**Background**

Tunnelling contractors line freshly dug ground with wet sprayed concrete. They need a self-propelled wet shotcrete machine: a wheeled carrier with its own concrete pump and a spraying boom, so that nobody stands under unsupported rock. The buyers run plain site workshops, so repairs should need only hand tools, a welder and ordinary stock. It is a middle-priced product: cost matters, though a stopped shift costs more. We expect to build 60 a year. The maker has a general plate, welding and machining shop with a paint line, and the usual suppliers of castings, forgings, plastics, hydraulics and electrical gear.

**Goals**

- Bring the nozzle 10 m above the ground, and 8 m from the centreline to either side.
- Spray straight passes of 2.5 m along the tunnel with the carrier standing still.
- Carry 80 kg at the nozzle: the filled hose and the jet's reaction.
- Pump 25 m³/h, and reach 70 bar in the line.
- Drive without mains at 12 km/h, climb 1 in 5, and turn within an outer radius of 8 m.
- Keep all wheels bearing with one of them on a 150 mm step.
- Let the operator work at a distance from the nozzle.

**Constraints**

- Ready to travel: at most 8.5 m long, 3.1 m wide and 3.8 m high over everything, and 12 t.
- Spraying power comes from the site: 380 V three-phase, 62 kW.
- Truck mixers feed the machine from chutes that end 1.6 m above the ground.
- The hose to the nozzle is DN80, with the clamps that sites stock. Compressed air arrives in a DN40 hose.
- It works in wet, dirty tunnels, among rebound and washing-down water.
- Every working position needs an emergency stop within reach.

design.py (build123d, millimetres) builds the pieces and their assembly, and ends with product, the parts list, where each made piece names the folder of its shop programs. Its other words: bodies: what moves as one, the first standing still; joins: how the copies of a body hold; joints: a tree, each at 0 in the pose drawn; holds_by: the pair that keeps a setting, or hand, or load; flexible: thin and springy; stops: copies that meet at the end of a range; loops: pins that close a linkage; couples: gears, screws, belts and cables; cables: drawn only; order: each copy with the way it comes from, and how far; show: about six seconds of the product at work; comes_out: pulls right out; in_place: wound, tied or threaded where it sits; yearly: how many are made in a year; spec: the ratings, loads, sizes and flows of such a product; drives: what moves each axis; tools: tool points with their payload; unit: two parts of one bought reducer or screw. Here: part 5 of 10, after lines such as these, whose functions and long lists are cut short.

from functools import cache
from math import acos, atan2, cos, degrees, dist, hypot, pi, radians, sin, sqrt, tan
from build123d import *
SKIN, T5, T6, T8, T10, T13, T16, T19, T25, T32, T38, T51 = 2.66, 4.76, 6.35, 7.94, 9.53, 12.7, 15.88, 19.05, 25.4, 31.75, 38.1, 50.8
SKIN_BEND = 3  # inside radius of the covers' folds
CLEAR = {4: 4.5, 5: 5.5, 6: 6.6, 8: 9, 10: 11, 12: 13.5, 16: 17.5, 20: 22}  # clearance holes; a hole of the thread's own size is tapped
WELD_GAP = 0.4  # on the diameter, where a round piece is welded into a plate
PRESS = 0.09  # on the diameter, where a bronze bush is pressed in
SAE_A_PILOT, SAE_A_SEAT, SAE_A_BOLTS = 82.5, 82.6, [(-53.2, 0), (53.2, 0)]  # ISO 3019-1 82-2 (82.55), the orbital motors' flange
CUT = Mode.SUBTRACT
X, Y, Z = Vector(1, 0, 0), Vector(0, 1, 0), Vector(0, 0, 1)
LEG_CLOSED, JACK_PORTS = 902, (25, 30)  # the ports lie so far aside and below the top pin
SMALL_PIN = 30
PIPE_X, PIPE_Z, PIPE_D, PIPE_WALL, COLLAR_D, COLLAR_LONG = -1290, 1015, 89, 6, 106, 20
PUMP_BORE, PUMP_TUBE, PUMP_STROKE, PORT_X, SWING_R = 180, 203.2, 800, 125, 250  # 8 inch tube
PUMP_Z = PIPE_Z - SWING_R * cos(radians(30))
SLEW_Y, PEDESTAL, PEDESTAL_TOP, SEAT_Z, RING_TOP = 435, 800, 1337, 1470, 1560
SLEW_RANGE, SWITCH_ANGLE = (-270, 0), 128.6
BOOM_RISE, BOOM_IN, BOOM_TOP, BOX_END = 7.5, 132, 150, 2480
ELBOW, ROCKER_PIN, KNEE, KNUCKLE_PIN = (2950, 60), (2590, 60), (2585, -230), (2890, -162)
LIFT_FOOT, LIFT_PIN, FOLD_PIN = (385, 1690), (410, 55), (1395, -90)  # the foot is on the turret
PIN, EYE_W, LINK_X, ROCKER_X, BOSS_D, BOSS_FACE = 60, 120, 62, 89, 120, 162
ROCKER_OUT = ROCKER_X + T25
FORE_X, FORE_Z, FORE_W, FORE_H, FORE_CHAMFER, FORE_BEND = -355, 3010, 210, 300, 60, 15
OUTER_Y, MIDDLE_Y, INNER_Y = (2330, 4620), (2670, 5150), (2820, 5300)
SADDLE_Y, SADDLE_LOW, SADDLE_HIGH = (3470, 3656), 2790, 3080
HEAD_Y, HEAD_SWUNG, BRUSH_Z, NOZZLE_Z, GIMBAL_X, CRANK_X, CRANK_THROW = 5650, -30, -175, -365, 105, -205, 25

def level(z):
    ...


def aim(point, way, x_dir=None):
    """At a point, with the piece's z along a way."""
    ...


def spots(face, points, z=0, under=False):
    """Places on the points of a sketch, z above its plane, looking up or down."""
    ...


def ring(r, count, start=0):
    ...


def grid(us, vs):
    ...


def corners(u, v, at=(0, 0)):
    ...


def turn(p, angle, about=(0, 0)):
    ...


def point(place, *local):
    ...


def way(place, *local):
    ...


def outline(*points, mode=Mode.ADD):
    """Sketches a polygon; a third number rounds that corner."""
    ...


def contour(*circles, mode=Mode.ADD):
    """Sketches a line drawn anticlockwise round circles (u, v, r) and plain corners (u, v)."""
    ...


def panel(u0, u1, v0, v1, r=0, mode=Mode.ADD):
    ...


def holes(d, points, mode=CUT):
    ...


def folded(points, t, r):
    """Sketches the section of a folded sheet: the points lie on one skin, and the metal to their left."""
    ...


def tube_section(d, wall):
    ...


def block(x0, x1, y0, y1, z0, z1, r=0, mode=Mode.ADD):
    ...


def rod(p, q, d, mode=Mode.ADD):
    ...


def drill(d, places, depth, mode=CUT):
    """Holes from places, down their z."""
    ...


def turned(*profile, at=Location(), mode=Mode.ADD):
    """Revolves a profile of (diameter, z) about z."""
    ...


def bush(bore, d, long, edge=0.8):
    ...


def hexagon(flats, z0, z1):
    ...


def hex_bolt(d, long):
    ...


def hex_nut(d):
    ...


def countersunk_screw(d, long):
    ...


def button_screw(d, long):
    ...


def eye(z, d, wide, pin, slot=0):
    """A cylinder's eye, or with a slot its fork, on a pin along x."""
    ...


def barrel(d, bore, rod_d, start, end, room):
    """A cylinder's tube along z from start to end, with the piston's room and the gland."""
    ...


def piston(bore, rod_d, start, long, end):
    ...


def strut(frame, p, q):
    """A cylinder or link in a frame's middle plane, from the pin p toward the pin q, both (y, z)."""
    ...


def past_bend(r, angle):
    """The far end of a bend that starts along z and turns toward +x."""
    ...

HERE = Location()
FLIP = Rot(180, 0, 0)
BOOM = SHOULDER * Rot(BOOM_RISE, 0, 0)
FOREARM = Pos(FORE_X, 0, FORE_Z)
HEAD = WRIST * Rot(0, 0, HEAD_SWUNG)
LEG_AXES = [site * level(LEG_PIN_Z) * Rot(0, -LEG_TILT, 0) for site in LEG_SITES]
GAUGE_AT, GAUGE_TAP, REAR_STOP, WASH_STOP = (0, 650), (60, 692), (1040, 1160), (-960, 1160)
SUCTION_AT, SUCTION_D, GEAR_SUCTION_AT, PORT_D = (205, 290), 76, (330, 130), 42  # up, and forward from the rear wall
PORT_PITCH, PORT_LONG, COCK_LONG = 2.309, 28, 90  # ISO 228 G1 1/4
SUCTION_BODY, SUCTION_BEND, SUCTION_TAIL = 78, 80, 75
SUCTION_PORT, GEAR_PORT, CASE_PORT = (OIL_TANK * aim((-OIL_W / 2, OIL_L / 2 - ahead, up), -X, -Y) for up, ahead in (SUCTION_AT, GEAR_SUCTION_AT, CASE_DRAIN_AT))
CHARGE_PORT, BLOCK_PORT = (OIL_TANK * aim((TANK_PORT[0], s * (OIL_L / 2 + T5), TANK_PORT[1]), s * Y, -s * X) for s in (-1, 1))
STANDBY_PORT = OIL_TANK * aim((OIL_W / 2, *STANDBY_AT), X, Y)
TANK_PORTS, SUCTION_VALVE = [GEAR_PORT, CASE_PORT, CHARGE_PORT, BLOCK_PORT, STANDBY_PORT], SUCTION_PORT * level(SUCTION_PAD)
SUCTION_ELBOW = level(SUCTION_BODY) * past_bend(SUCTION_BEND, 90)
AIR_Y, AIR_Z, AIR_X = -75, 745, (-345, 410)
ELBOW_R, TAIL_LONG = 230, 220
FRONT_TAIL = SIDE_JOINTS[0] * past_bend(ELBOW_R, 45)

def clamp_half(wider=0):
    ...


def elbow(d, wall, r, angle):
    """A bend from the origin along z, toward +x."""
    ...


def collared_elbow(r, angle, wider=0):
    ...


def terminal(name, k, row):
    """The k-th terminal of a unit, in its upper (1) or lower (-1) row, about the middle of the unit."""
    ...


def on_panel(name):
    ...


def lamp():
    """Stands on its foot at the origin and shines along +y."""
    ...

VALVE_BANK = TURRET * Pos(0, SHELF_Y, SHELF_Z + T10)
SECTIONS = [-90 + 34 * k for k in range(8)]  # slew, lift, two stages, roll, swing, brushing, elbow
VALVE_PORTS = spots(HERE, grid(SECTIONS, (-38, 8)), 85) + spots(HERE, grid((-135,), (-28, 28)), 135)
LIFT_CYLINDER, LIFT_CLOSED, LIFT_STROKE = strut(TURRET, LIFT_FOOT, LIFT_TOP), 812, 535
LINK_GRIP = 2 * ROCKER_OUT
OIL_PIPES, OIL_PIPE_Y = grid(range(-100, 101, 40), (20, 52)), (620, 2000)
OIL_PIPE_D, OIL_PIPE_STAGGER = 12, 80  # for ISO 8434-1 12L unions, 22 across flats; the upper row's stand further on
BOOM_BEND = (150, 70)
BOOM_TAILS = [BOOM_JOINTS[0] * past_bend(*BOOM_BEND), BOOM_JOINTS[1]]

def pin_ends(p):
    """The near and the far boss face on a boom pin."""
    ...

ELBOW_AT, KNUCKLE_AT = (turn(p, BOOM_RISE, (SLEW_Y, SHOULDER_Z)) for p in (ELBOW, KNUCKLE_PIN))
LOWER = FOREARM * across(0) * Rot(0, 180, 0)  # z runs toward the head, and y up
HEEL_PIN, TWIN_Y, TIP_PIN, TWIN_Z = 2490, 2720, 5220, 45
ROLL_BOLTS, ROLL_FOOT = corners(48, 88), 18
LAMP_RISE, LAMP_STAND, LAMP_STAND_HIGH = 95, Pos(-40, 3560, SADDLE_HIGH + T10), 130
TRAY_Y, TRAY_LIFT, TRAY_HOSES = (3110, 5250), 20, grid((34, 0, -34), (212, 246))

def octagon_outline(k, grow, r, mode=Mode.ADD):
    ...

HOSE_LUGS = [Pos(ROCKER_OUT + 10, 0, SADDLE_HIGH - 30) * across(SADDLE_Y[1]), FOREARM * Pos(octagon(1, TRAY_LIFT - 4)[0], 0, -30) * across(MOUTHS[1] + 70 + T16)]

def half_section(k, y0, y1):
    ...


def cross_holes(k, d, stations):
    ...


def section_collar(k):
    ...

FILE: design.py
HUB_D, PIN_BUSH_D, PIN_BUSH_LONG = 100, 70, 60
SADDLE_NEAR, SADDLE_STEP = FORE_X - FORE_W / 2 - 15, FORE_Z - FORE_H / 2 + 55
PIVOT_NIPPLE = aim((HUB_D / 2, 0, ROCKER_OUT), X)


def hub_at(p):
    return BOOM * aim((-ROCKER_OUT, *p), X)


def hub_bushes(p):
    return [hub_at(p) * level(z) for z in (-1, LINK_GRIP - PIN_BUSH_LONG + 1)]


@cache
def make_outer_half():
    with BuildPart() as part:
        half_section(0, *OUTER_Y)
        cross_holes(0, SMALL_PIN, [HEEL_PIN])
    return part.part


@cache
def make_outer_collar():
    with BuildPart() as part:
        with BuildSketch():
            section_collar(0)
        extrude(amount=T16)
    return part.part


@cache
def make_saddle_plate():
    with BuildPart() as part:
        with BuildSketch():
            outline((ROCKER_OUT + 10, SADDLE_LOW), (ROCKER_OUT + 10, SADDLE_HIGH), (FORE_X, SADDLE_HIGH), (FORE_X, SADDLE_STEP), (SADDLE_NEAR, SADDLE_STEP), (SADDLE_NEAR, SADDLE_LOW))
            with Locations((FORE_X, FORE_Z)):
                octagon_outline(0, 0, FORE_BEND + T6, CUT)
        extrude(amount=T16)
    return part.part


@cache
def make_saddle_floor():
    with BuildPart() as part:
        with BuildSketch():
            panel(SADDLE_NEAR, ROCKER_OUT + 10, *SADDLE_Y)
        extrude(amount=T13)
    return part.part


@cache
def make_saddle_far_end():
    with BuildPart() as part:
        with BuildSketch():
            panel(SADDLE_Y[0] + T16, SADDLE_Y[1] - T16, SADDLE_LOW, SADDLE_HIGH)
            holes(60, [(sum(SADDLE_Y) / 2, SADDLE_LOW + 120)])  # vent
        extrude(amount=T10)
    return part.part


@cache
def make_saddle_near_end():
    with BuildPart() as part:
        with BuildSketch():
            panel(SADDLE_Y[0] + T16, SADDLE_Y[1] - T16, SADDLE_LOW, SADDLE_STEP)
        extrude(amount=T10)
    return part.part


@cache
def make_saddle_top():
    with BuildPart() as part:
        with BuildSketch():
            panel(FORE_X + FORE_W / 2, ROCKER_OUT + 10, *SADDLE_Y)
        extrude(amount=T10)
    return part.part


@cache
def make_knuckle_cheek():
    with BuildPart() as part:
        with BuildSketch():
            contour((*ELBOW_AT, 85), (*KNUCKLE_AT, 56), (SADDLE_Y[0], SADDLE_LOW + 5), (SADDLE_Y[0], SADDLE_HIGH - 5))
            holes(HUB_D + WELD_GAP, [ELBOW_AT])
            holes(PIN, [KNUCKLE_AT])
        extrude(amount=T25)
    return part.part


@cache
def make_pivot_hub():
    with BuildPart() as part:
        half = [(PIN + 4, PIN_BUSH_LONG - 1), (PIN_BUSH_D, PIN_BUSH_LONG - 1), (PIN_BUSH_D, 0.8), (PIN_BUSH_D + 1.6, 0), (HUB_D - 1.6, 0), (HUB_D, 0.8)]
        turned(*half, *((d, LINK_GRIP - z) for d, z in reversed(half)))
        drill(8, [PIVOT_NIPPLE], 20)  # greases the room between the bushes
    return part.part


@cache
def make_forearm_doubler():
    with BuildPart() as part:
        with BuildSketch():
            panel(3290, 3860, 8, 78, 6)
            holes(36, grid((3370, 3507, 3643, 3780), (43,)))  # plug welds
        extrude(amount=T6)
    return part.part


@cache
def make_heel_plate():
    with BuildPart() as part:
        with BuildSketch():
            RectangleRounded(70, 160, 4)
            SlotCenterToCenter(2 * TWIN_Z, SMALL_PIN + 2, rotation=90, mode=CUT)
        extrude(amount=SKIN)
    return part.part


@cache
def make_tray_bearer():
    with BuildPart() as part:
        with BuildSketch():
            panel(-36, 36, 0, TRAY_LIFT)
        extrude(amount=T13)
    return part.part


@cache
def make_hose_tray():
    with BuildPart() as part:
        with BuildSketch():
            folded([(-95, 32), (-95, 0), (95, 0), (95, 32)], SKIN, SKIN_BEND)
        extrude(amount=TRAY_Y[1] - TRAY_Y[0])
    return part.part


@cache
def make_lamp_post():
    with BuildPart() as part:
        with BuildSketch():
            tube_section(27, 3)
        extrude(amount=LAMP_RISE)
    return part.part


@cache
def make_lamp_bar():
    with BuildPart() as part:
        with BuildSketch():
            folded([(25, 0), (-30, 0), (-30, -42)], T5, 6)
        extrude(amount=250)
        drill(CLEAR[8], [aim((0, 0, 125 + x), Y) for x in (-84, 84)], T5)
    return part.part


@cache
def make_lamp_stand():
    with BuildPart() as part:
        with BuildSketch():
            folded([(25, LAMP_STAND_HIGH), (-35, LAMP_STAND_HIGH), (-35, 0)], T5, 6)
        extrude(amount=25, both=True)
        drill(CLEAR[8], [aim((0, LAMP_STAND_HIGH, 0), Y)], T5)
    return part.part


@cache
def make_pin_bush():
    with BuildPart() as part:
        bush(PIN, PIN_BUSH_D + PRESS, PIN_BUSH_LONG)
    return part.part


@cache
def make_work_lamp():
    with BuildPart() as part:
        lamp()
    return part.part


# ---- Elbow linkage

ROCKER, LINK = strut(BOOM, ROCKER_PIN, KNEE), strut(BOOM, KNEE, KNUCKLE_PIN)
ROCKER_LONG, LINK_LONG = dist(ROCKER_PIN, KNEE), dist(KNEE, KNUCKLE_PIN)
FOLD_CYLINDER, FOLD_CLOSED, FOLD_STROKE = strut(BOOM, FOLD_PIN, KNEE), 1135, 305
FOLDER = "hydraulic cylinder 125/70 x 305 with double counterbalance valve, bushed eyes for 60 pins, 250 bar"
ELBOW_KEEPERS = [pin_ends(p)[0] for p in (ROCKER_PIN, ELBOW, FOLD_PIN)]


@cache
def make_rocker_arm():
    with BuildPart() as part:
        with BuildSketch():
            contour((0, 0, 72), (0, ROCKER_LONG, 55))
            holes(HUB_D + WELD_GAP, [(0, 0)])
            holes(PIN, [(0, ROCKER_LONG)])
        extrude(amount=T25)
    return part.part


@cache
def make_link_web():
    with BuildPart() as part:
        with BuildSketch():
            Rectangle(2 * LINK_X, 110)
        extrude(amount=T16)
    return part.part


@cache
def make_link_plate():
    with BuildPart() as part:
        with BuildSketch():
            contour((0, 0, 52), (0, LINK_LONG, 52))
            holes(PIN_BUSH_D, [(0, 0), (0, LINK_LONG)])
        extrude(amount=T25)
        drill(8, [aim((52, z, T25 / 2), X) for z in (0, LINK_LONG)], 18)  # grease
    return part.part


@cache
def make_link_bush():
    with BuildPart() as part:
        bush(PIN, PIN_BUSH_D + PRESS, T25 + 1)
        drill(7, [aim((PIN_BUSH_D / 2 + 0.1, 0, T25 / 2), X)], 6)
    return part.part


@cache
def make_elbow_barrel():
    with BuildPart() as part:
        barrel(146, 125, 70, 85, 880, (420, 420 + 80 + FOLD_STROKE))
        rod((0, 0, 35), (0, 0, 87), 96)
        eye(0, 110, EYE_W + 2, PIN)
        block(-45, 45, 60, 135, 190, 330, 4)  # counterbalance valve
        rod((0, 95, 330), (0, 95, 800), 16)
        rod((0, 103, 800), (0, 60, 800), 24)
    return part.part


@cache
def make_elbow_rod():
    with BuildPart() as part:
        piston(125, 70, 420, 80, FOLD_CLOSED - 33)
        eye(FOLD_CLOSED, 104, EYE_W + 2, PIN)
    return part.part


@cache
def make_boom_elbow():
    with BuildPart() as part:
        collared_elbow(*BOOM_BEND)
    return part.part


# ---- Spray head

ROLL = LOWER * level(INNER_Y[1] + T19)
ROLL_LONG, SWING_PAD, SWING_LOW = HEAD_Y - 100 - INNER_Y[1] - T19, 100, -108
ROLL_FLANGE_BOLTS, SWING_FLANGE_BOLTS = corners(84, 40), ring(48, 4, 45)
BRACKET_LOW = SWING_LOW - T13
MOTOR_FACE_X, GIMBAL_HALF = -140, 48
BRUSH = HEAD * aim((MOTOR_FACE_X, 0, BRUSH_Z), -X)
GIMBAL = HEAD * Pos(GIMBAL_X, 0, BRUSH_Z)
CONE = degrees(atan2(CRANK_THROW, GIMBAL_X - CRANK_X))
# The nozzle holder's frame: the gimbal at its origin, the eccentric on its -x axis
HOLDER = GIMBAL * Rot(0, -CONE, 0)
HOLDER_LONG, NOZZLE_DROP = hypot(CRANK_THROW, GIMBAL_X - CRANK_X), NOZZLE_Z - BRUSH_Z + 20
MIXER_X, MIXER_LONG, INLET_X = -350, 145, -25
MIXER = HOLDER * aim((MIXER_X, 0, NOZZLE_DROP), -X)
INLET = HOLDER * aim((INLET_X, 0, NOZZLE_DROP), X, -Z)
INLET_BEND, INLET_TAIL = (150, 75), 110
INLET_END = INLET * past_bend(*INLET_BEND) * level(INLET_TAIL)
CRANK_PIN, BALL_WIDE, YOKE_PINS = (0, CRANK_THROW), 15, grid((0,), (-18.5, 18.5))
NOZZLE_CLAMP = MIXER * level(MIXER_LONG) * Rot(0, 0, 90)
AIR_PORT, DOSE_PORT = aim((-COLLAR_D / 2, 0, 80), -X), aim((0, COLLAR_D / 2, 80), Y)
ROLLER = "helical rotary actuator 360 degrees, 1500 N m at 210 bar, with bearings and counterbalance valve"
SWIVELLER = "helical rotary actuator 240 degrees, 1200 N m at 210 bar, with bearings and counterbalance valve"
BRUSHER = "orbital hydraulic motor 50 cm3, SAE A 2-bolt flange, 25 mm shaft"
CARDAN = "universal joint DIN 808, 50 mm, with tapped and pinned ends"
BALL_JOINT = "spherical plain bearing GEG 12 ES, 12 x 26 x 15"


def yoke():
    """One half of the universal joint: its fork is on the origin, its pins along x and its tapped end on -z."""
    rod((0, 0, -GIMBAL_HALF), (0, 0, -18), 50)
    for s in (-1, 1):
        block(s * 20 - 5, s * 20 + 5, -10, 10, -20, 0)
        rod((s * 15, 0, 0), (s * 25, 0, 0), 20)
    rod((-25, 0, 0), (25, 0, 0), 12, CUT)
    drill(16, [level(-GIMBAL_HALF) * FLIP], 25)
    drill(7.9, spots(HERE, YOKE_PINS, -GIMBAL_HALF, True), 12)


@cache
def make_roll_actuator():
    with BuildPart() as part:
        block(-64, 64, -104, 104, 0, ROLL_FOOT)
        turned((0, ROLL_FOOT), (150, ROLL_FOOT), (150, ROLL_LONG - 45), (80.1, ROLL_LONG - 45), (80.1, 130.1), (120.1, 130.1), (120.1, 59.9), (0, 59.9))
        block(-30, 30, 70, 112, 40, 130, 4)  # valve
        drill(CLEAR[12], spots(HERE, ROLL_BOLTS, ROLL_FOOT), ROLL_FOOT)
    return part.part


@cache
def make_roll_flange():
    with BuildPart() as part:
        turned((0, 60), (120, 60), (120, 130), (80, 130), (80, ROLL_LONG - 20), (210, ROLL_LONG - 20), (210, ROLL_LONG), (0, ROLL_LONG))
        drill(10, spots(HERE, ROLL_FLANGE_BOLTS, ROLL_LONG), 20)
    return part.part


@cache
def make_swing_actuator():
    with BuildPart() as part:
        turned((70.1, SWING_LOW + 25), (140, SWING_LOW + 25), (140, 125), (110, 140), (0, 140), (0, 60.1), (110.1, 60.1), (110.1, -0.1), (70.1, -0.1))
        block(-97, 97, -SWING_PAD, 14 - SWING_PAD, -62, 62)
        block(-30, 30, 5 - SWING_PAD, -60, -60, 60)
        block(-30, 30, 60, 105, 20, 100, 4)  # valve
        drill(CLEAR[10], spots(aim((0, 14 - SWING_PAD, 0), Y), ROLL_FLANGE_BOLTS), 14)
    return part.part


@cache
def make_swing_flange():
    with BuildPart() as part:
        turned((0, SWING_LOW), (125, SWING_LOW), (125, SWING_LOW + 22), (70, SWING_LOW + 22), (70, 0), (110, 0), (110, 60), (0, 60))
        drill(10, spots(HERE, SWING_FLANGE_BOLTS, SWING_LOW, True), 20)
    return part.part


@cache
def make_head_plate():
    with BuildPart() as part:
        with BuildSketch():
            panel(MOTOR_FACE_X - T13 - 8, GIMBAL_X + GIMBAL_HALF + T13 + 8, -72, 72, 15)
            holes(CLEAR[10], SWING_FLANGE_BOLTS)
        extrude(amount=T13)
    return part.part


@cache
def make_motor_lug():
    with BuildPart() as part:
        with BuildSketch():
            outline((-70, BRACKET_LOW), (-70, BRUSH_Z - 60, 40), (70, BRUSH_Z - 60, 40), (70, BRACKET_LOW))
            holes(SAE_A_SEAT, [(0, BRUSH_Z)])
            holes(12, [(u, BRUSH_Z) for u, _ in SAE_A_BOLTS])
        extrude(amount=T13)
    return part.part


@cache
def make_gimbal_lug():
    with BuildPart() as part:
        with BuildSketch():
            contour((55, BRACKET_LOW), (-55, BRACKET_LOW), (0, BRUSH_Z, 32))
            holes(7.9, [(u, BRUSH_Z + v) for u, v in YOKE_PINS])
            holes(CLEAR[16], [(0, BRUSH_Z)])
        extrude(amount=T13)
    return part.part


@cache
def make_brush_motor():
    with BuildPart() as part:
        pilot = SAE_A_PILOT
        turned((25.1, 6), (pilot, 6), (pilot, 0), (72, 0), (72, -40), (76, -44), (76, -130), (0, -130), (0, -50.1), (45.1, -50.1), (45.1, -29.9), (25.1, -29.9))
        with BuildSketch():
            SlotOverall(132, 56)
            Circle(47)
            holes(25.1, [(0, 0)])
            holes(CLEAR[12], SAE_A_BOLTS)
        extrude(amount=-22)
    return part.part


@cache
def make_brush_shaft():
    with BuildPart() as part:
        turned((0, -50), (45, -50), (45, -30), (24.98, -30), (24.98, 48), (0, 48))
        block(-3.98, 3.98, -15.5, -8, 22, 48)  # DIN 6885 key 8 x 7
    return part.part


@cache
def make_eccentric():
    with BuildPart() as part:
        with BuildSketch():
            contour((-CRANK_THROW, 0, 22), (0, 0, 30))
            holes(25, [(0, 0)])
            holes(12, [(-CRANK_THROW, 0)])
        extrude(amount=T25)
        block(0, 15.8, -4, 4, 0, T25, mode=CUT)
        drill(8, [aim((0, 30, T25 / 2), Y)], 19)
    return part.part


@cache
def make_nozzle_pipe():
    with BuildPart() as part:
        with BuildSketch():
            tube_section(PIPE_D, PIPE_WALL)
        extrude(amount=INLET_X - MIXER_X)
    return part.part


@cache
def make_front_leg():
    with BuildPart() as part:
        with BuildSketch():
            contour((0, 0, 34), (0, NOZZLE_DROP, 62))
            holes(PIPE_D + WELD_GAP, [(0, NOZZLE_DROP)])
            holes(25.96, [(0, 0)])
        extrude(amount=T13)
    return part.part


@cache
def make_rear_leg():
    with BuildPart() as part:
        with BuildSketch():
            contour((0, 0, 34), (0, NOZZLE_DROP, 62))
            holes(PIPE_D + WELD_GAP, [(0, NOZZLE_DROP)])
            holes(CLEAR[16], [(0, 0)])
            holes(7.9, [(v, u) for u, v in YOKE_PINS])
        extrude(amount=T13)
    return part.part


@cache
def make_mixing_body():
    with BuildPart() as part:
        end = MIXER_LONG
        turned((77, 0), (COLLAR_D - 4, 0), (COLLAR_D, 2), (COLLAR_D, end - 20), (95, end - 20), (95, end - 9), (COLLAR_D, end - 9), (COLLAR_D, end), (88, end), (88, end - 95), (77, end - 95))
        drill(25, [AIR_PORT], 14)
        drill(10, [DOSE_PORT], 10)
    return part.part


@cache
def make_air_tail():
    with BuildPart() as part:
        turned((20, -6), (24.8, -6), (24.8, 0), (42, 0), (42, 40), (30, 40), (30, 8), (20, 4))
    return part.part

@cache
def make_inlet_elbow():
    with BuildPart() as part:
        elbow(PIPE_D, PIPE_WALL, *INLET_BEND)
        turned((77, 0), (91, 0), (108, 10), (112, 20), (112, INLET_TAIL), (77, INLET_TAIL), at=past_bend(*INLET_BEND))  # swaged ferrule
    return part.part


@cache
def make_injection_ring():
    # Air and accelerator fill the waist and enter the stream through the holes
    with BuildPart() as part:
        turned((72, 0), (86.9, 0), (87.9, 0.5), (87.9, 8), (80, 8), (80, 62), (87.9, 62), (87.9, 69.5), (86.9, 70), (72, 70))
        drill(7, [Rot(0, 0, 60 * k) * aim((40, 0, 35), X) for k in range(6)], 8)
    return part.part


@cache
def make_nozzle():
    with BuildPart() as part:
        turned((72, 0), (88, 0), (88, 25), (COLLAR_D, 25), (COLLAR_D, 34), (91, 34), (56, 380), (45, 380))
    return part.part


@cache
def make_nozzle_clamp_half():
    with BuildPart() as part:
        clamp_half()
    return part.part


@cache
def make_check_valve():
    with BuildPart() as part:
        hexagon(22, 0, 35)
        rod((0, 0, -10), (0, 0, 0), 10)
        rod((0, 0, -10), (0, 0, 35), 6, CUT)
    return part.part


@cache
def make_ball_seat():
    with BuildPart() as part:
        rod((0, 0, -4.5), (0, 0, 4.5), 26)
        Sphere(11.03, mode=CUT)
    return part.part


@cache
def make_ball():
    with BuildPart() as part:
        Sphere(11)
        Box(30, 30, BALL_WIDE, mode=Mode.INTERSECT)
        rod((0, 0, -15), (0, 0, 15), 12.1, CUT)
    return part.part


@cache
def make_holder_yoke():
    with BuildPart() as part:
        yoke()
    return part.part


@cache
def make_gimbal_cross():
    with BuildPart() as part:
        rod((0, -25, 0), (0, 25, 0), 11.95)
        rod((0, 0, -25), (0, 0, 25), 11.95)
        block(-9, 9, -14.9, 14.9, -9, 9)
        block(-9, 9, -9, 9, -14.9, 14.9)
    return part.part


@cache
def make_yoke_pin():
    # Drawn as it sits in its hole
    with BuildPart() as part:
        turned((5, -24), (7, -24), (7.96, -22), (7.96, 0), (5, 0))
    return part.part


@cache
def make_ball_spacer():
    with BuildPart() as part:
        long = 15 - BALL_WIDE / 2
        turned((12.5, 0), (17, 0), (18, 0.5), (18, long - 0.5), (17, long), (12.5, long))
    return part.part


# ---- Tarpaulin

# Cuts through it, from the hanging tip up and over the boom, about the shoulder: x and z of the inner face, the angle
# of the cut from level, from and to along the machine, and how deep the folds stand
DRAPE = [(-262, -585, 0, 340, 372, 22), (-255, -520, 0, 270, 450, 55), (-250, -430, 0, 210, 500, 80), (-245, -330, 0, 190, 540, 70), (-238, -230, 0, 205, 640, 105), (-220, -110, 0, 235, 620, 85), (-204, 40, 0, 240, 570, 100), (-188, 170, 15, 225, 490, 85), (-146, 252, 55, 190, 400, 52), (-60, 266, 85, 130, 360, 38), (15, 264, 90, 120, 350, 32), (90, 260, 100, 130, 350, 22)]


@cache
def make_tarpaulin():
    with BuildPart() as part:
        cuts = []
        for k, (x, z, lean, y0, y1, deep) in enumerate(DRAPE):
            folds = [(deep * (0.74 + 0.26 * sin(2.5 * j + 1.1 * k)), (j + 0.5) / 8) for j in range(8)]
            around = [(0.25 * deep, 0), *folds, (0.25 * deep, 1), *((0, t) for t in (0.9, 0.7, 0.5, 0.3, 0.1))]
            points = [(x - out * cos(radians(lean)), y0 + t * (y1 - y0), z + out * sin(radians(lean))) for out, t in around]
            cuts.append(Wire([Edge.make_spline([Vector(p) for p in points], periodic=True, parameters=list(range(len(points) + 1)))]))
        add(Solid.make_loft(cuts))
        with Locations(Rot(BOOM_RISE, 0, 0)):
            block(-165, -138, 300, 340, BOOM_TOP + T10, 225)  # the tie
        turned((0, -375), (40, -365), (50, -300), (45, -190), (0, -180), at=Pos(-290, 590, 0))  # a hanging corner
    return part.part


# ---- Standard screws and nuts


@cache
def make_bolt_m8x16():
    with BuildPart() as part:
        hex_bolt(8, 16)
    return part.part


@cache
def make_bolt_m8x20():
    with BuildPart() as part:
        hex_bolt(8, 20)
    return part.part


@cache
def make_bolt_m10x25():
    with BuildPart() as part:
        hex_bolt(10, 25)
    return part.part


@cache
def make_bolt_m12x35():
    with BuildPart() as part:
        hex_bolt(12, 35)
    return part.part


@cache
def make_bolt_m12x45():
    with BuildPart() as part:
        hex_bolt(12, 45)
    return part.part


@cache
def make_bolt_m12x55():
    with BuildPart() as part:
        hex_bolt(12, 55)
    return part.part


@cache
def make_bolt_m16x35():
    with BuildPart() as part:
        hex_bolt(16, 35)
    return part.part


@cache
def make_bolt_m16x45():
    with BuildPart() as part:
        hex_bolt(16, 45)
    return part.part


@cache
def make_bolt_m16x60():
    with BuildPart() as part:
        hex_bolt(16, 60)
    return part.part


@cache
def make_bolt_m16x100():
    with BuildPart() as part:
        hex_bolt(16, 100)
    return part.part


@cache
def make_bolt_m20x50():
    with BuildPart() as part:
        hex_bolt(20, 50)
    return part.part


@cache
def make_bolt_m20x80():
    with BuildPart() as part:
        hex_bolt(20, 80)
    return part.part


@cache
def make_countersunk_m6x16():
    with BuildPart() as part:
        countersunk_screw(6, 16)
    return part.part


@cache
def make_nut_m12():
    with BuildPart() as part:
        hex_nut(12)
    return part.part


@cache
def make_nut_m20():
    with BuildPart() as part:
        hex_nut(20)
    return part.part


@cache
def make_screw_m4x8():
    with BuildPart() as part:
        button_screw(4, 8)
    return part.part


@cache
def make_screw_m6x12():
    with BuildPart() as part:
        button_screw(6, 12)
    return part.part


# ---- Materials, finishes, and the words of the product

S355 = "structural steel S355"
S235 = "mild steel S235"
DC01 = "steel DC01"
CRMO = "alloy steel 42CrMo4"
C45 = "steel C45"
PHOSPHOR_BRONZE = "phosphor bronze"
WEAR = "wear steel 450 HB"
NR = "rubber NR"
EPDM = "rubber EPDM"
FOAM = "foam"
POM = "acetal (POM)"
SS304 = "stainless steel 304"
FR4 = "FR4"
YELLOW = "#f5a30a paint"
DARK = "#33363c paint"
SLATE = "#4a515d paint"
GREEN = "#7ed53a paint"
GREY = "#8d9096 paint"
BLACK = "#17181a paint"
BLUE = "#3b5f8a paint"
RED = "#a8281e paint"
LAMP_BLUE = "#1f3f86 paint"
VALVE_BLACK = "#23272e paint"
ZINC = "zinc steel"
CHROME = "chrome"
STEEL = "steel"
SILVER = "#c4c7cb paint"
POLISHED = "stainless steel"
BLACKENED = "blackened steel"
BRONZE = "bronze"
BRASS = "brass"
RUBBER = "black rubber"
YELLOW_RUBBER = "#e6cf25 plastic"
NYLON = "#e8e2cf plastic"
RED_PLASTIC = "#d8283c plastic"
NOZZLE_RED = "#c8344a plastic"
BLACK_PLASTIC = "#1d1e21 plastic"
GREY_PLASTIC = "#b4b7ba plastic"
YELLOW_PLASTIC = "#e8c81e plastic"
WHITE_PLASTIC = "#eeeaf0 plastic"
MIRROR_GREY = "#3a424d plastic"
TARPAULIN = "#1c2730 plastic"
BOARD_GREEN = "green plastic"
HOSE = "#24262b plastic"
SLEEVE_GREY = "#6d7076 plastic"
WIRE_BLUE = "#27499a plastic"
WIRE_EARTH = "#8fb52c plastic"


# ---- Hoses and leads


def on(body, *points, frame=HERE):
    return [(body, Vector(point(frame, *p))) for p in points]


def hung(stops, start=None, end=None):
    """A free hose: it passes its stops, each a body and a point, in a smooth curve."""
    legs = [(b - a).normalized() for (_, a), (_, b) in zip(stops, stops[1:])]
    ways = [u + v for u, v in zip(legs[:1] + legs, legs + legs[-1:])]
    ways[0], ways[-1] = Vector(start or ways[0]), Vector(end or ways[-1])
    return [[body, list(p), list(w.normalized())] for (body, p), w in zip(stops, ways)]


def cable(d, finish, through):
    return {"d": d, "finish": finish, "through": through}


def laid(d, finish, *corners, then=(), end="frame"):
    """A hose or lead clipped along the frame: straight between its corners, which bend at over three diameters."""
    points = [Vector(p) for p in corners]
    legs = [(b - a).normalized() for a, b in zip(points, points[1:])]
    stops = [(points[0], legs[0])]
    for p, u, v in zip(points[1:], legs, legs[1:]):
        reach = min(3.2 * d * tan(radians(u.get_angle(v)) / 2), (p - stops[-1][0]).length)
        stops += [(q, w) for q, w in ((p - u * reach, u), (p + v * reach, v)) if (q - stops[-1][0]).length > 1]
    return cable(d, finish, [["frame", list(p), list(w)] for p, w in stops] + [[end, list(points[-1]), list(legs[-1])], *then])


def twin(d, *corners):
    """Feed and return, laid side by side."""
    return [laid(d, finish, *(Vector(p) + Vector(1, 1, 1) * s * 0.4 * d for p in corners)) for s, finish in ((1, RED_PLASTIC), (-1, WIRE_BLUE))]


def jack_port(k, row):
    """The way through a sleeve's wall to the front (-1) or the rear (1) port of its jack."""
    y = LEG_AXES[k].position.Y + row * JACK_PORTS[0]
    return [(x, y, z) for x, _, z in (point(LEG_AXES[k], -out, 0, -JACK_PORTS[1]) for out in (150, 88))]


def tank_valve(port):
    """Where a hose screws on the valve in one of the tank's ports."""
    return point(port, 0, 0, PORT_LONG + COCK_LONG)


def relay(k, row, out):
    """From a terminal of the safety relay straight out to x = out."""
    at = point(on_panel("relay") * terminal("relay", k, row), 0, 0, -7)
    return at, (out, *at[1:])


def fitting(section, row):
    """The top of a fitting on the valve bank; row 0 is the front one, and section 8 the inlet."""
    return on("turret", (0, 0, 58), frame=VALVE_BANK * VALVE_PORTS[2 * section + row])


def oil_pipe(section, row, y, aside=0, up=0):
    x, z = OIL_PIPES[2 * section - 3 - row]
    return on("boom", (x + aside, y + OIL_PIPE_STAGGER * (1 - row), BOOM_TOP + T10 + z + up), frame=BOOM)


def riser(name, stops, end=None):
    """Up through the slew ring, with no clip before the turret's top: slack in the middle of the slew, and wound in a long helix at each end."""
    x, y = RISERS[name]
    helix = [(*turn((x, y - SLEW_Y), -SLEW_RANGE[0] / 2 * k / 3, (0, SLEW_Y)), 1150 + 195 * k) for k in range(4)]
    return hung(on("frame", *helix[:2]) + on("turret", *helix[2:]) + stops, Z, end)


def over_front(x, section, row):
    """Up inside the turret, over its front plate and down onto a fitting."""
    top, high = fitting(section, row), 40 * (1 - row)
    _, at = top[0]
    return on("turret", (x, 320 + high, 2280), ((x + at.X) / 2, 250 + high / 2, at.Z + 55 + high), (at.X, at.Y + 60, at.Z + 100 + high)) + top


def shoulder_hose(section, row):
    """From the valve bank to its pipe on the boom, in an arch that keeps slack with the boom fully lowered."""
    top = fitting(section, row)
    (_, at), (x, _), out = top[0], OIL_PIPES[2 * section - 4], 1 - row
    arch = on("turret", (at.X - 20, at.Y - 50, 2570), (at.X - 25, at.Y - 5, 2745 + 20 * out)) + on("boom", ((at.X + x) / 2, -170, 198 + 18 * out), (x, 180, 172 + 19 * out), frame=BOOM)
    return cable(18, HOSE, hung(top + arch + oil_pipe(section, row, OIL_PIPE_Y[0]), Z, way(BOOM, 0, 1, 0)))


def lift_hose(row):
    inside = on("turret", (-30 - 20 * row, 330, 2000), (-110, 420 + 30 * row, 1730 - 20 * row), (-250, 450 + 25 * row, 1692 - 20 * row), (-325, 570, 1690 - 20 * row), (-280, 730, 1690 - 20 * row))
    valve = on("lift barrel", (-170 + 20 * row, 60 - 25 * row, 60), (-108, 70 - 35 * row, 250), frame=LIFT_CYLINDER)
    return cable(21, HOSE, hung(over_front(-30 - 20 * row, 1, row)[::-1] + inside + valve, Z, way(LIFT_CYLINDER, 0, 0, 1)))


def heel_hose(section, row):
    """Down between the booms and into the open heel, to the valves on the twin cylinder's rod."""
    k = 2 * (section - 2) + row
    down = oil_pipe(section, row, OIL_PIPE_Y[1]) + oil_pipe(section, row, 2160, -15, 20) + on("boom", (-180 - 15 * k, 2330, 140), (-180 - 15 * k, 2310, -110), frame=BOOM)
    loop = on("forearm", (-195 - 15 * k, 2520, 2710), (-225 - 15 * k, 2250, 2790), (-300 - 25 * k, 2240, 2990 - 25 * k), (FORE_X + 45 - 30 * k, HEEL_PIN - 95, FORE_Z - TWIN_Z))
    return cable(14, HOSE, hung(down + loop, way(BOOM, 0, 1, 0), Y))


def elbow_hose(row):
    down = oil_pipe(7, row, OIL_PIPE_Y[1]) + on("boom", (145, 2150 - 40 * row, 205 - 12 * row), (195, 2160 - 30 * row, 80), (180, 2060 - 30 * row, -130), frame=BOOM)
    return cable(16, HOSE, hung(down + on("elbow barrel", (130, 100, 400 - 60 * row), (45, 100, 300 - 60 * row), frame=FOLD_CYLINDER), way(BOOM, 0, 1, 0), -X))


def tray_hose(section, row):
    """A loop between the booms gives the elbow its travel. Clipped side by side in the tray, then strapped to the spray hoses, whose hanging loops give the telescope its travel."""
    k = 2 * (section - 4) + row
    (x, z), lane, floor = TRAY_HOSES[k], FORE_X - 40 + 16 * k, FORE_Z + FORE_H / 2 + TRAY_LIFT + 12
    gap = 16 * (section - 5) - 212  # the loop's lane between boom and forearm
    nose = oil_pipe(section, row, OIL_PIPE_Y[1]) + oil_pipe(section, row, 2400, -70, 15) + on("boom", (gap, 2600 - 20 * row, 190 - 16 * row), (gap, 2790, 20 - 20 * row), frame=BOOM)
    tray = on("forearm", (gap, 3420 + 15 * row, floor - 15 * row), (lane + 130, 3700, floor + 50), (lane, 3950, floor + 5), (lane, 4200, floor), (lane, 4450, floor + 5), (lane + 150, 4750 - 8 * k, floor + 50), (lane + 500, 4930, 3050 + 8 * k))
    loops = [(body, p + Vector(0, 56 + 15 * row, 16 * (section - 5))) for body, p in FESTOON]
    rise = on("inner", (-60 + x / 2, 5380 + 15 * row, 2250), (-110 + x / 2, 5260 + 15 * row, 2750), (-150 + x / 2, 5120 - 15 * row, 3150), (FORE_X + 50 + x, 5150, FORE_Z + z + 30), (FORE_X + x, INNER_Y[1], FORE_Z + z))
    return cable(14, HOSE, hung(nose + tray + loops + rise, way(BOOM, 0, 1, 0), Y))


def head_hose(k):
    """From the bulkhead on the tip to the roll actuator, the swing actuator or the brushing motor."""
    x, z = TRAY_HOSES[k]
    start, x = on("inner", (x, INNER_Y[1] + T13, z), frame=FOREARM), 22 * (k % 2) - 11
    if k < 2:
        return cable(12, HOSE, hung(start + on("inner", (x, 5375, z - 5), (x, 5420, 112), frame=FOREARM), Y, -Z))
    if k < 4:
        loop = on("inner", (-70 + x, 5470, z + 20), (-240, 5600 + x, z + 15 + x), frame=FOREARM) + on("roll", (-330 - x, 5680, 120), (-210, 5725, 55 + 2 * x), (-30, 5735, 60 + 2 * x), frame=FOREARM)
        return cable(12, HOSE, hung(start + loop, Y, X))
    loop = on("inner", (-90 + x, 5490, z + 35), (-300, 5620, z + 20 + x), frame=FOREARM) + on("head", (-370 + x, -200, 100), (-310, -190, -20 + x), (-130 + 2 * x, -150, -120), (-60 + 2 * x, -40, BRUSH_Z), frame=HEAD)
    return cable(12, HOSE, hung(start + loop, Y, way(HEAD, 0, 1, 0)))


# Stowed, the spray hoses hang behind the canopy in two loops, one for each stage of the telescope
FESTOON = on("forearm", (420, 4920, 2650), (390, 4950, 2130)) + on("middle", (0, 4980, 1860), (-440, 5040, 2250), (-170, 5140, 2700), (330, 5220, 2560), (610, 5290, 2200)) + on("inner", (290, 5380, 1870))


def sling(body, lug, low):
    """A rope from a lug's eye, round the concrete hose and back."""
    eye, low = Vector(point(lug, 28, 0, T13 / 2)), Vector(low)
    aside = (Y if body == "forearm" else X).cross(low - eye).normalized() * 54
    beyond = (low - eye).normalized() * 54
    return cable(10, SLEEVE_GREY, hung(on(body, eye + Y * T13 / 2, low + aside, low + beyond, low - aside, eye - Y * T13 / 2), Y, Y))


def spray_hose(dx, tail):
    """Air or accelerator: out of the turret, along the boom's far side, under the elbow, and beside the concrete hose to the nozzle."""
    stops = on("turret", (50 + dx, 510, 2150), (70 + dx, 620, 2340), (170 + dx, 770, 2410)) + on("boom", (205 + dx, 650, -60), (205 + dx, 1400, -20), (205 + dx, 2250, -20), frame=BOOM)
    stops += on("forearm", (190 + dx, 3100, 2760), (60 + dx, 3480, 2715), (-170 + dx, 3850, 2710), (-20 + dx, 4300, 2740), (290 + dx, 4640, 2830))
    return stops + [(body, p - Y * (72 + 0.9 * dx)) for body, p in FESTOON] + on("inner", (-150, 5520 - dx, 1900 - dx), (-300 + dx, 5700, 2200)) + tail


def plug_lead(x):
    """From a pair of solenoids to the junction box."""
    plug, s = on("turret", (x, 100, 2150)), 1 if x > 0 else -1
    if abs(x) < 60:
        return cable(8, HOSE, hung(plug + on("turret", (x, 115, 2085), (0.7 * x, 165, 2014)), -Z, -Z))
    loop = on("turret", (s * 30 + x, 100, 2085), (s * 25 + x, 105, 1970), (0.75 * x, 130, 2010 - abs(x)), (0.35 * x, 158, 1944))
    return cable(8, HOSE, hung(plug + loop, -Z, Z))


# Where each line rises through the slew ring
RISERS = {"pressure": (-60, 400), "return": (-60, 440), "slew 0": (0, 400), "slew 1": (20, 440), "loom": (40, 360), "air": (20, 500), "accelerator": (80, 480)}
TURRET_RUNS = {
    "pressure": riser("pressure", over_front(-110, 8, 1), -Z),
    "return": riser("return", over_front(-110, 8, 0), -Z),
    **{f"slew {row}": riser(f"slew {row}", over_front(10 * row, 0, row), -Z) for row in (0, 1)},
    "loom": riser("loom", on("turret", (25, 270, 1790), (5, 160, 1850), (0, 158, 1944)), Z),
    "air": riser("air", spray_hose(0, on("head", (20, -130, -500), (-90, -290, -410), (-255, -260, -378), frame=HEAD) + on("holder", (0, 0, 40), frame=MIXER * AIR_PORT)), way(MIXER, 1, 0, 0)),
    "accelerator": riser("accelerator", spray_hose(40, on("head", (-60, 40, -590), (-240, 0, -580), frame=HEAD) + on("holder", (0, 0, 35), frame=MIXER * DOSE_PORT)), way(MIXER, 0, -1, 0)),
}


def tail_end(body, tail):
    return on(body, (0, 0, TAIL_LONG), frame=tail)


FRONT_LOOP = on("frame", (-990, -580, 700), (-790, -610, 580), (-520, -490, 490), (-170, -280, 485), (105, -185, 725), (125, -205, 1080), (35, -290, 1420))
BOOM_LOOP = on("forearm", (290, 3650, 3150), (300, 4450, 3060)) + FESTOON + on("inner", (-100, 5490, 2230))
AIR_FEED = [(-1226, 5840, 1100), (-1226, 3000, 1100), (-1226, 400, 1098), (-1224, 150, 1096), (-1222, 0, 1075), (-1199, -105, 1030), (-1120, -170, 925), (-960, -135, 825), (-780, -85, 757), (AIR_X[0] - 250, AIR_Y, AIR_Z)]
LAMP_FEED = on("turret", (55, 162, 1979), (160, 135, 2020), (215, 130, 2200), (195, 20, 2480), (175, 60, 2740)) + on("boom", (160, -150, 205), (138, 300, 190), (136, 900, 178), (136, 1800, 235), (136, 2700, 225), frame=BOOM)
CABLES = [
    # Concrete, DN80
    cable(104, HOSE, hung(tail_end("frame", FRONT_TAIL) + FRONT_LOOP + on("turret", (45, -235, 1770), (255, 70, 2100)) + tail_end("boom", BOOM_TAILS[0]), way(FRONT_TAIL, 0, 0, 1), way(BOOM_TAILS[0], 0, 0, -1))),
    cable(94, HOSE, hung(tail_end("boom", BOOM_TAILS[1]) + BOOM_LOOP + on("holder", (0, 0, 0), frame=INLET_END), way(BOOM_TAILS[1], 0, 0, 1), way(INLET_END, 0, 0, -1))),
    sling("forearm", HOSE_LUGS[0], (290, 3650, 3150)),
    sling("middle", HOSE_LUGS[1], (-170, 5140, 2700)),
    # Air from the site's main, which is coupled at the rear
    cable(42, HOSE, hung(on("frame", *AIR_FEED), -Y, X)),
    laid(6, HOSE, (0, T13, GAUGE_AT[1]), (0, 50, GAUGE_AT[1]), (GAUGE_TAP[0], 50, GAUGE_TAP[1]), (GAUGE_TAP[0], AIR_Y, GAUGE_TAP[1]), (GAUGE_TAP[0], AIR_Y, AIR_Z - 30)),
    # Boom hydraulics
    *[shoulder_hose(section, row) for section in range(2, 8) for row in (0, 1)],
    *[hose(row) for hose in (lift_hose, elbow_hose) for row in (0, 1)],
    *[heel_hose(section, row) for section in (2, 3) for row in (0, 1)],
    *[tray_hose(section, row) for section in (4, 5, 6) for row in (0, 1)],
    *[head_hose(k) for k in range(6)],
    # Solenoid plugs, and the boom's lamps one after the other
    *[plug_lead(x - 29) for x in SECTIONS],
    cable(14, HOSE, hung(LAMP_FEED + on("forearm", (80, 3330, 3300), (0, 3470, 3290), (-10, 3534, 3290)), X, Y)),
    cable(8, HOSE, hung(on("forearm", (-70, 3534, 3290), (-110, 3430, 3290), (-230, 3100, 3230), (-290, 2700, 3180), (-295, 2430, 3182), (-310, 2360, 3240), (-280, 2360, 3320), (-271, 2414, 3330)), -Y, Y)),
    cable(8, HOSE, hung(on("forearm", (-320, 2414, 3310), (-330, 2375, 3300), (-380, 2375, 3300), (-390, 2414, 3310)), -Y, Y)),
    # Suction, and the link between the rams' rod sides, as are all that follow
    laid(SUCTION_D, HOSE, point(SUCTION_VALVE * SUCTION_ELBOW, 0, 0, SUCTION_TAIL), (-120, 4080, 1300), (-125, 3680, 1377), (-450, 3680, 1377)),
    laid(PORT_D, HOSE, tank_valve(GEAR_PORT), (-205, 4560, 1425), (-150, 4250, 1555), (-150, 3830, 1555), (-400, 3830, 1400), (-540, 3830, 1400)),
    laid(25, HOSE, (-PORT_X, 4410, PUMP_Z + 85), (-PORT_X, 4410, 968), (PORT_X, 4410, 968), (PORT_X, 4410, PUMP_Z + 85)),
    # Pumps to the valve block; its return through cooler and filter, and its drain
    laid(38, HOSE, (-600, 3640, 1497), (-600, 3640, 1780), (-600, 4060, 1780), (-600, 4060, 1500), (-80, 4060, 1500), (-80, 4600, 1500), (-400, 4600, 1500), (-400, 4900, 1500), (-400, 4900, 1220), (-30, 4900, 1220)),
    laid(20, HOSE, (-600, 3840, 1447), (-600, 3840, 1620), (-600, 4020, 1620), (-200, 4020, 1620), (-200, 4020, 1220), (-460, 4020, 1220), (-460, 4960, 1220), (-30, 4960, 1220)),
    laid(38, HOSE, (290, 4900, 1220), (520, 4900, 1220), (520, 4900, 1540), (940, 4900, 1540), (940, 4600, 1540), (940, 4600, 1900), (660, 4600, 1900), (660, 4430, 1900)),
    laid(38, HOSE, (420, 4430, 1900), (420, 4555, 1900), (264, 4555, 1900)),
    laid(25, HOSE, (290, 5000, 1220), (600, 5000, 1220), (600, 4880, 1200), tank_valve(BLOCK_PORT)),
    laid(20, HOSE, (120, 5030, 1160), (120, 5246, 1160)),
    # Case drains: the piston pump's straight to the tank; the travel motor's through the travel pump's case, the cooler's second circuit and the filter
    laid(25, HOSE, (-560, 3570, 1497), (-560, 3570, 1680), (-90, 3570, 1680), (-90, 3900, 1560), (-90, 4120, 1560), (-170, 4260, 1620), tank_valve(CASE_PORT)),
    laid(25, HOSE, (0, 2500, 760), (0, 2500, 960), (270, 2590, 960), (270, 2590, 1240), (400, 2760, 1240), (400, 3570, 1240), (790, 3570, 1240), (790, 3570, 1470)),
    laid(28, HOSE, (850, 3510, 1674), (850, 3510, 1960), (675, 4060, 1960), (675, 4332, 1960)),
    laid(28, HOSE, (405, 4332, 1960), (405, 4170, 1960), (40, 4170, 1960), (40, 4540, 1900), (154, 4540, 1900)),
    # Without mains, the diesel's standby pump feeds the valve block through a check valve: boom, outriggers, reel and, slowly, the rams
    laid(25, HOSE, tank_valve(STANDBY_PORT), (1075, 4400, 1200), (1075, 3500, 1200), (1075, 3500, 1600), (1075, 3215, 1600)),
    laid(18, HOSE, (1120, 3155, 1600), (1180, 3155, 1600), (1180, 3155, 1180), (1180, 4830, 1180), (680, 4830, 1140), (350, 4830, 1140), (350, 4915, 1180), (290, 4915, 1180)),
    # Rams, S-tube, agitator and reel
    laid(32, HOSE, (-30, 4900, 1140), (-280, 4900, 1140), (-280, 4340, 1140), (-30, 4340, 1140), (-30, 4340, 820), (-30, 4080, 820), (-30, 4080, 1060), (200, 4080, 1060), (200, 3820, 1060), (-125, 3820, 1060), (-125, 3540, 1060), (-125, 3540, 883)),
    laid(32, HOSE, (290, 4900, 1140), (600, 4900, 1140), (600, 4900, 760), (320, 4900, 760), (320, 4380, 760), (320, 4380, 1060), (-260, 4380, 1060), (-260, 3540, 1060), (125, 3540, 1060), (125, 3540, 883)),
    laid(18, HOSE, (240, 5030, 1220), (240, 5380, 1220), (240, 5380, 1380), (400, 5380, 1380), (400, 5380, 1168), (400, 5744, 1168)),
    laid(18, HOSE, (160, 5030, 1220), (160, 5160, 1220), (160, 5160, 1380), (0, 5160, 1380), (0, 5380, 1380), (0, 5380, 1164), (220, 5380, 1164), (220, 5744, 1164)),
    laid(16, HOSE, (290, 4960, 1140), (420, 4960, 1140), (420, 5580, 1140), (660, 5580, 1140), (660, 5580, 1360), (660, 5880, 1360), (660, 5880, 1150), (660, 6090, 1150)),
    laid(16, HOSE, (290, 5000, 1140), (380, 5000, 1140), (380, 5620, 1140), (700, 5620, 1140), (700, 5620, 1380), (700, 5880, 1380), (700, 5880, 1150), (700, 6090, 1150)),
    laid(12, HOSE, (0, 5030, 1220), (0, 5100, 1220), (0, 5100, 1340), (0, 4800, 1340), (-600, 4800, 1340), (-600, 4800, 1820), (-600, 4720, 1820)),
    laid(12, HOSE, (40, 5030, 1220), (40, 5100, 1220), (40, 5100, 1380), (40, 4800, 1380), (-560, 4800, 1380), (-560, 4800, 1820), (-560, 4720, 1820)),
    # Outriggers: along the rails, inboard of all that the wheels sweep, and through the sleeves to the lock valves
    laid(12, HOSE, (0, 4870, 1220), (0, 4780, 1220), (0, 4780, 1360), (-600, 4780, 1360), (-600, 4940, 1360), (-600, 4940, 960), (-520, 4940, 960), (-520, 4400, 960), (-500, 4200, 960), (-500, 1080, 960), (-505, 1080, 1160), (-500, 88, 1160), *jack_port(0, -1)),
    laid(12, HOSE, (40, 4870, 1220), (40, 4780, 1220), (40, 4660, 1190), (40, 4260, 1190), (-100, 4260, 1190), (-100, 4260, 920), (-300, 4260, 920), (-300, 1780, 920), (-300, 1780, 800), (-520, 1780, 800), (-520, 1080, 800), (-520, 1080, 1120), (-520, 138, 1120), *jack_port(0, 1)),
    laid(12, HOSE, (240, 4870, 1220), (240, 4760, 1220), (530, 4760, 1220), (550, 4870, 1220), (550, 4870, 960), (495, 4780, 960), (495, 1220, 960), (520, 1100, 960), (520, 1100, 1120), (520, 88, 1120), *jack_port(1, -1)),
    laid(12, HOSE, (280, 4870, 1220), (280, 4800, 1220), (470, 4800, 1260), (555, 4940, 1260), (555, 4940, 940), (495, 4840, 940), (495, 460, 940), (560, 320, 940), (560, 138, 940), (560, 138, 1120), *jack_port(1, 1)),
    laid(12, HOSE, (0, 5030, 1140), (0, 5580, 1140), (-560, 5580, 1140), (-560, 5712, 1140), *jack_port(2, -1)),
    laid(12, HOSE, (40, 5030, 1140), (40, 5620, 1140), (-500, 5620, 1140), (-500, 5762, 1140), *jack_port(2, 1)),
    laid(12, HOSE, (240, 5030, 1140), (240, 5640, 1120), (600, 5640, 1120), (600, 5712, 1120), *jack_port(3, -1)),
    laid(12, HOSE, (280, 5030, 1140), (280, 5610, 1115), (625, 5610, 1160), (625, 5762, 1140), *jack_port(3, 1)),
    # Up to the turret, and from its valve bank to the slew motor
    laid(22, HOSE, (-30, 5000, 1140), (-580, 5000, 1140), (-580, 5000, 900), (-580, 4900, 760), (-340, 4900, 760), (-340, 4900, 960), (-340, 400, 960), (-60, 400, 960), (-60, 400, 1150), then=TURRET_RUNS["pressure"][1:]),
    laid(22, HOSE, (290, 4950, 1180), (400, 4950, 1180), (400, 4720, 1180), (400, 4720, 1380), (-20, 4720, 1380), (-20, 4300, 1380), (-20, 4300, 920), (-340, 4300, 920), (-340, 440, 920), (-60, 440, 920), (-60, 440, 1150), then=TURRET_RUNS["return"][1:]),
    laid(14, HOSE, (-50, 923, 1000), (-120, 923, 1000), (-120, 923, 880), (-120, 400, 880), (0, 400, 880), (0, 400, 1150), then=TURRET_RUNS["slew 0"][1:]),
    laid(14, HOSE, (50, 923, 1000), (120, 923, 1000), (120, 923, 860), (-100, 923, 860), (-100, 440, 860), (20, 440, 860), (20, 440, 1150), then=TURRET_RUNS["slew 1"][1:]),
    # Travel, steering, brakes, fuel and grease
    laid(32, HOSE, tank_valve(CHARGE_PORT), (600, 3940, 1200), (820, 3940, 1570), (820, 3685, 1570)),
    laid(25, HOSE, (716, 3520, 1570), (280, 3520, 1570), (280, 3520, 1120), (280, 2500, 1120), (280, 2500, 685), (75, 2500, 685)),
    laid(25, HOSE, (718, 3620, 1570), (240, 3620, 1570), (240, 2520, 1570), (240, 2520, 1060), (240, 2720, 1060), (-200, 2720, 1060), (-200, 2500, 1060), (-200, 2500, 685), (-75, 2500, 685)),
    laid(14, HOSE, (820, 3640, 1469), (820, 3640, 1140), (820, 1780, 1140), (700, 1780, 1140), (700, 1550, 1140)),
    laid(14, HOSE, (700, 1550, 1180), (700, 1800, 1180), (860, 1800, 1180), (860, 3640, 1180), (860, 3640, 1477)),
    laid(12, HOSE, (650, 1500, 1140), (300, 1500, 1140), (300, 1360, 1140), (300, 1360, 900), (300, 670, 900), (-330, 670, 900), (-330, 670, 392), end="steering barrel 1"),
    laid(12, HOSE, (650, 1500, 1180), (280, 1500, 1180), (280, 1360, 1180), (280, 1360, 880), (280, 940, 880), (-360, 940, 880), (-360, 669, 880), (-360, 669, 560), (-540, 669, 560), (-540, 669, 392), end="steering barrel 1"),
    laid(12, HOSE, (650, 1500, 1220), (320, 1500, 1220), (320, 1380, 1220), (320, 1380, 820), (480, 1380, 820), (480, 4660, 820), (480, 4660, 590), (290, 4660, 590), (290, 4970, 590), (330, 4970, 500), (330, 4970, 392), end="steering barrel 2"),
    laid(12, HOSE, (650, 1500, 1260), (320, 1500, 1260), (320, 1360, 1260), (320, 1360, 800), (500, 1360, 800), (500, 4970, 800), (640, 4970, 700), (540, 4970, 560), (540, 4970, 392), end="steering barrel 2"),
    laid(8, HOSE, (865, 1400, 1140), (340, 1400, 1140), (340, 1400, 920), (340, 860, 920), (260, 860, 920), (260, 860, 530)),
    laid(8, HOSE, (865, 1400, 1160), (260, 1400, 1160), (260, 1400, 800), (480, 1400, 800), (480, 4620, 800), (480, 4620, 590), (240, 4620, 590), (240, 4780, 590), (240, 4780, 530), end="rear axle"),
    laid(12, HOSE, (800, 4850, 1160), (800, 4720, 1160), (920, 4720, 1160), (920, 3280, 1160), (580, 3280, 1160), (580, 3280, 1980), (580, 3080, 1980)),
    laid(8, HOSE, (-260, 5150, 1160), (-260, 5680, 1160), (-120, 5680, 1160), (-120, 5680, 1015), (-120, 5834, 1015), (-60, 5834, 1015)),
    laid(8, HOSE, (-235, 5150, 1180), (-235, 5560, 1180), (-235, 5560, 1370), (-645, 5560, 1370), (-645, 6138, 1370), (-571, 6138, 1370), (-571, 6138, 1218)),
    laid(8, HOSE, (-210, 5150, 1180), (-210, 5540, 1180), (-210, 5540, 1370), (645, 5540, 1370), (645, 6138, 1370), (571, 6138, 1370), (571, 6138, 1218)),
    # Brake valve block: its feed and its return, pressure to the pedal valve and back, parking brake and range shift; the throttle's cable
    laid(12, HOSE, (900, 3600, 1503), (900, 3600, 1135), (900, 2420, 1135), (1000, 2420, 1135), (1000, 2320, 1135)),
    laid(12, HOSE, (1030, 2320, 1135), (1030, 4120, 1135), (1030, 4120, 1900), (300, 4120, 1900), (300, 4420, 1900), (210, 4420, 1900), (210, 4484, 1900)),
    *[laid(10, HOSE, (x, 2220, 1135), (x, 1435, 1135)) for x in (945, 975)],
    laid(8, HOSE, (920, 2290, 1125), (335, 2290, 1125), (335, 2580, 1125), (335, 2580, 600), (335, 2760, 600), (165, 2760, 600)),
    laid(8, HOSE, (920, 2250, 1125), (305, 2250, 1125), (305, 2600, 1125), (305, 2600, 640), (305, 2860, 640), (165, 2860, 640)),
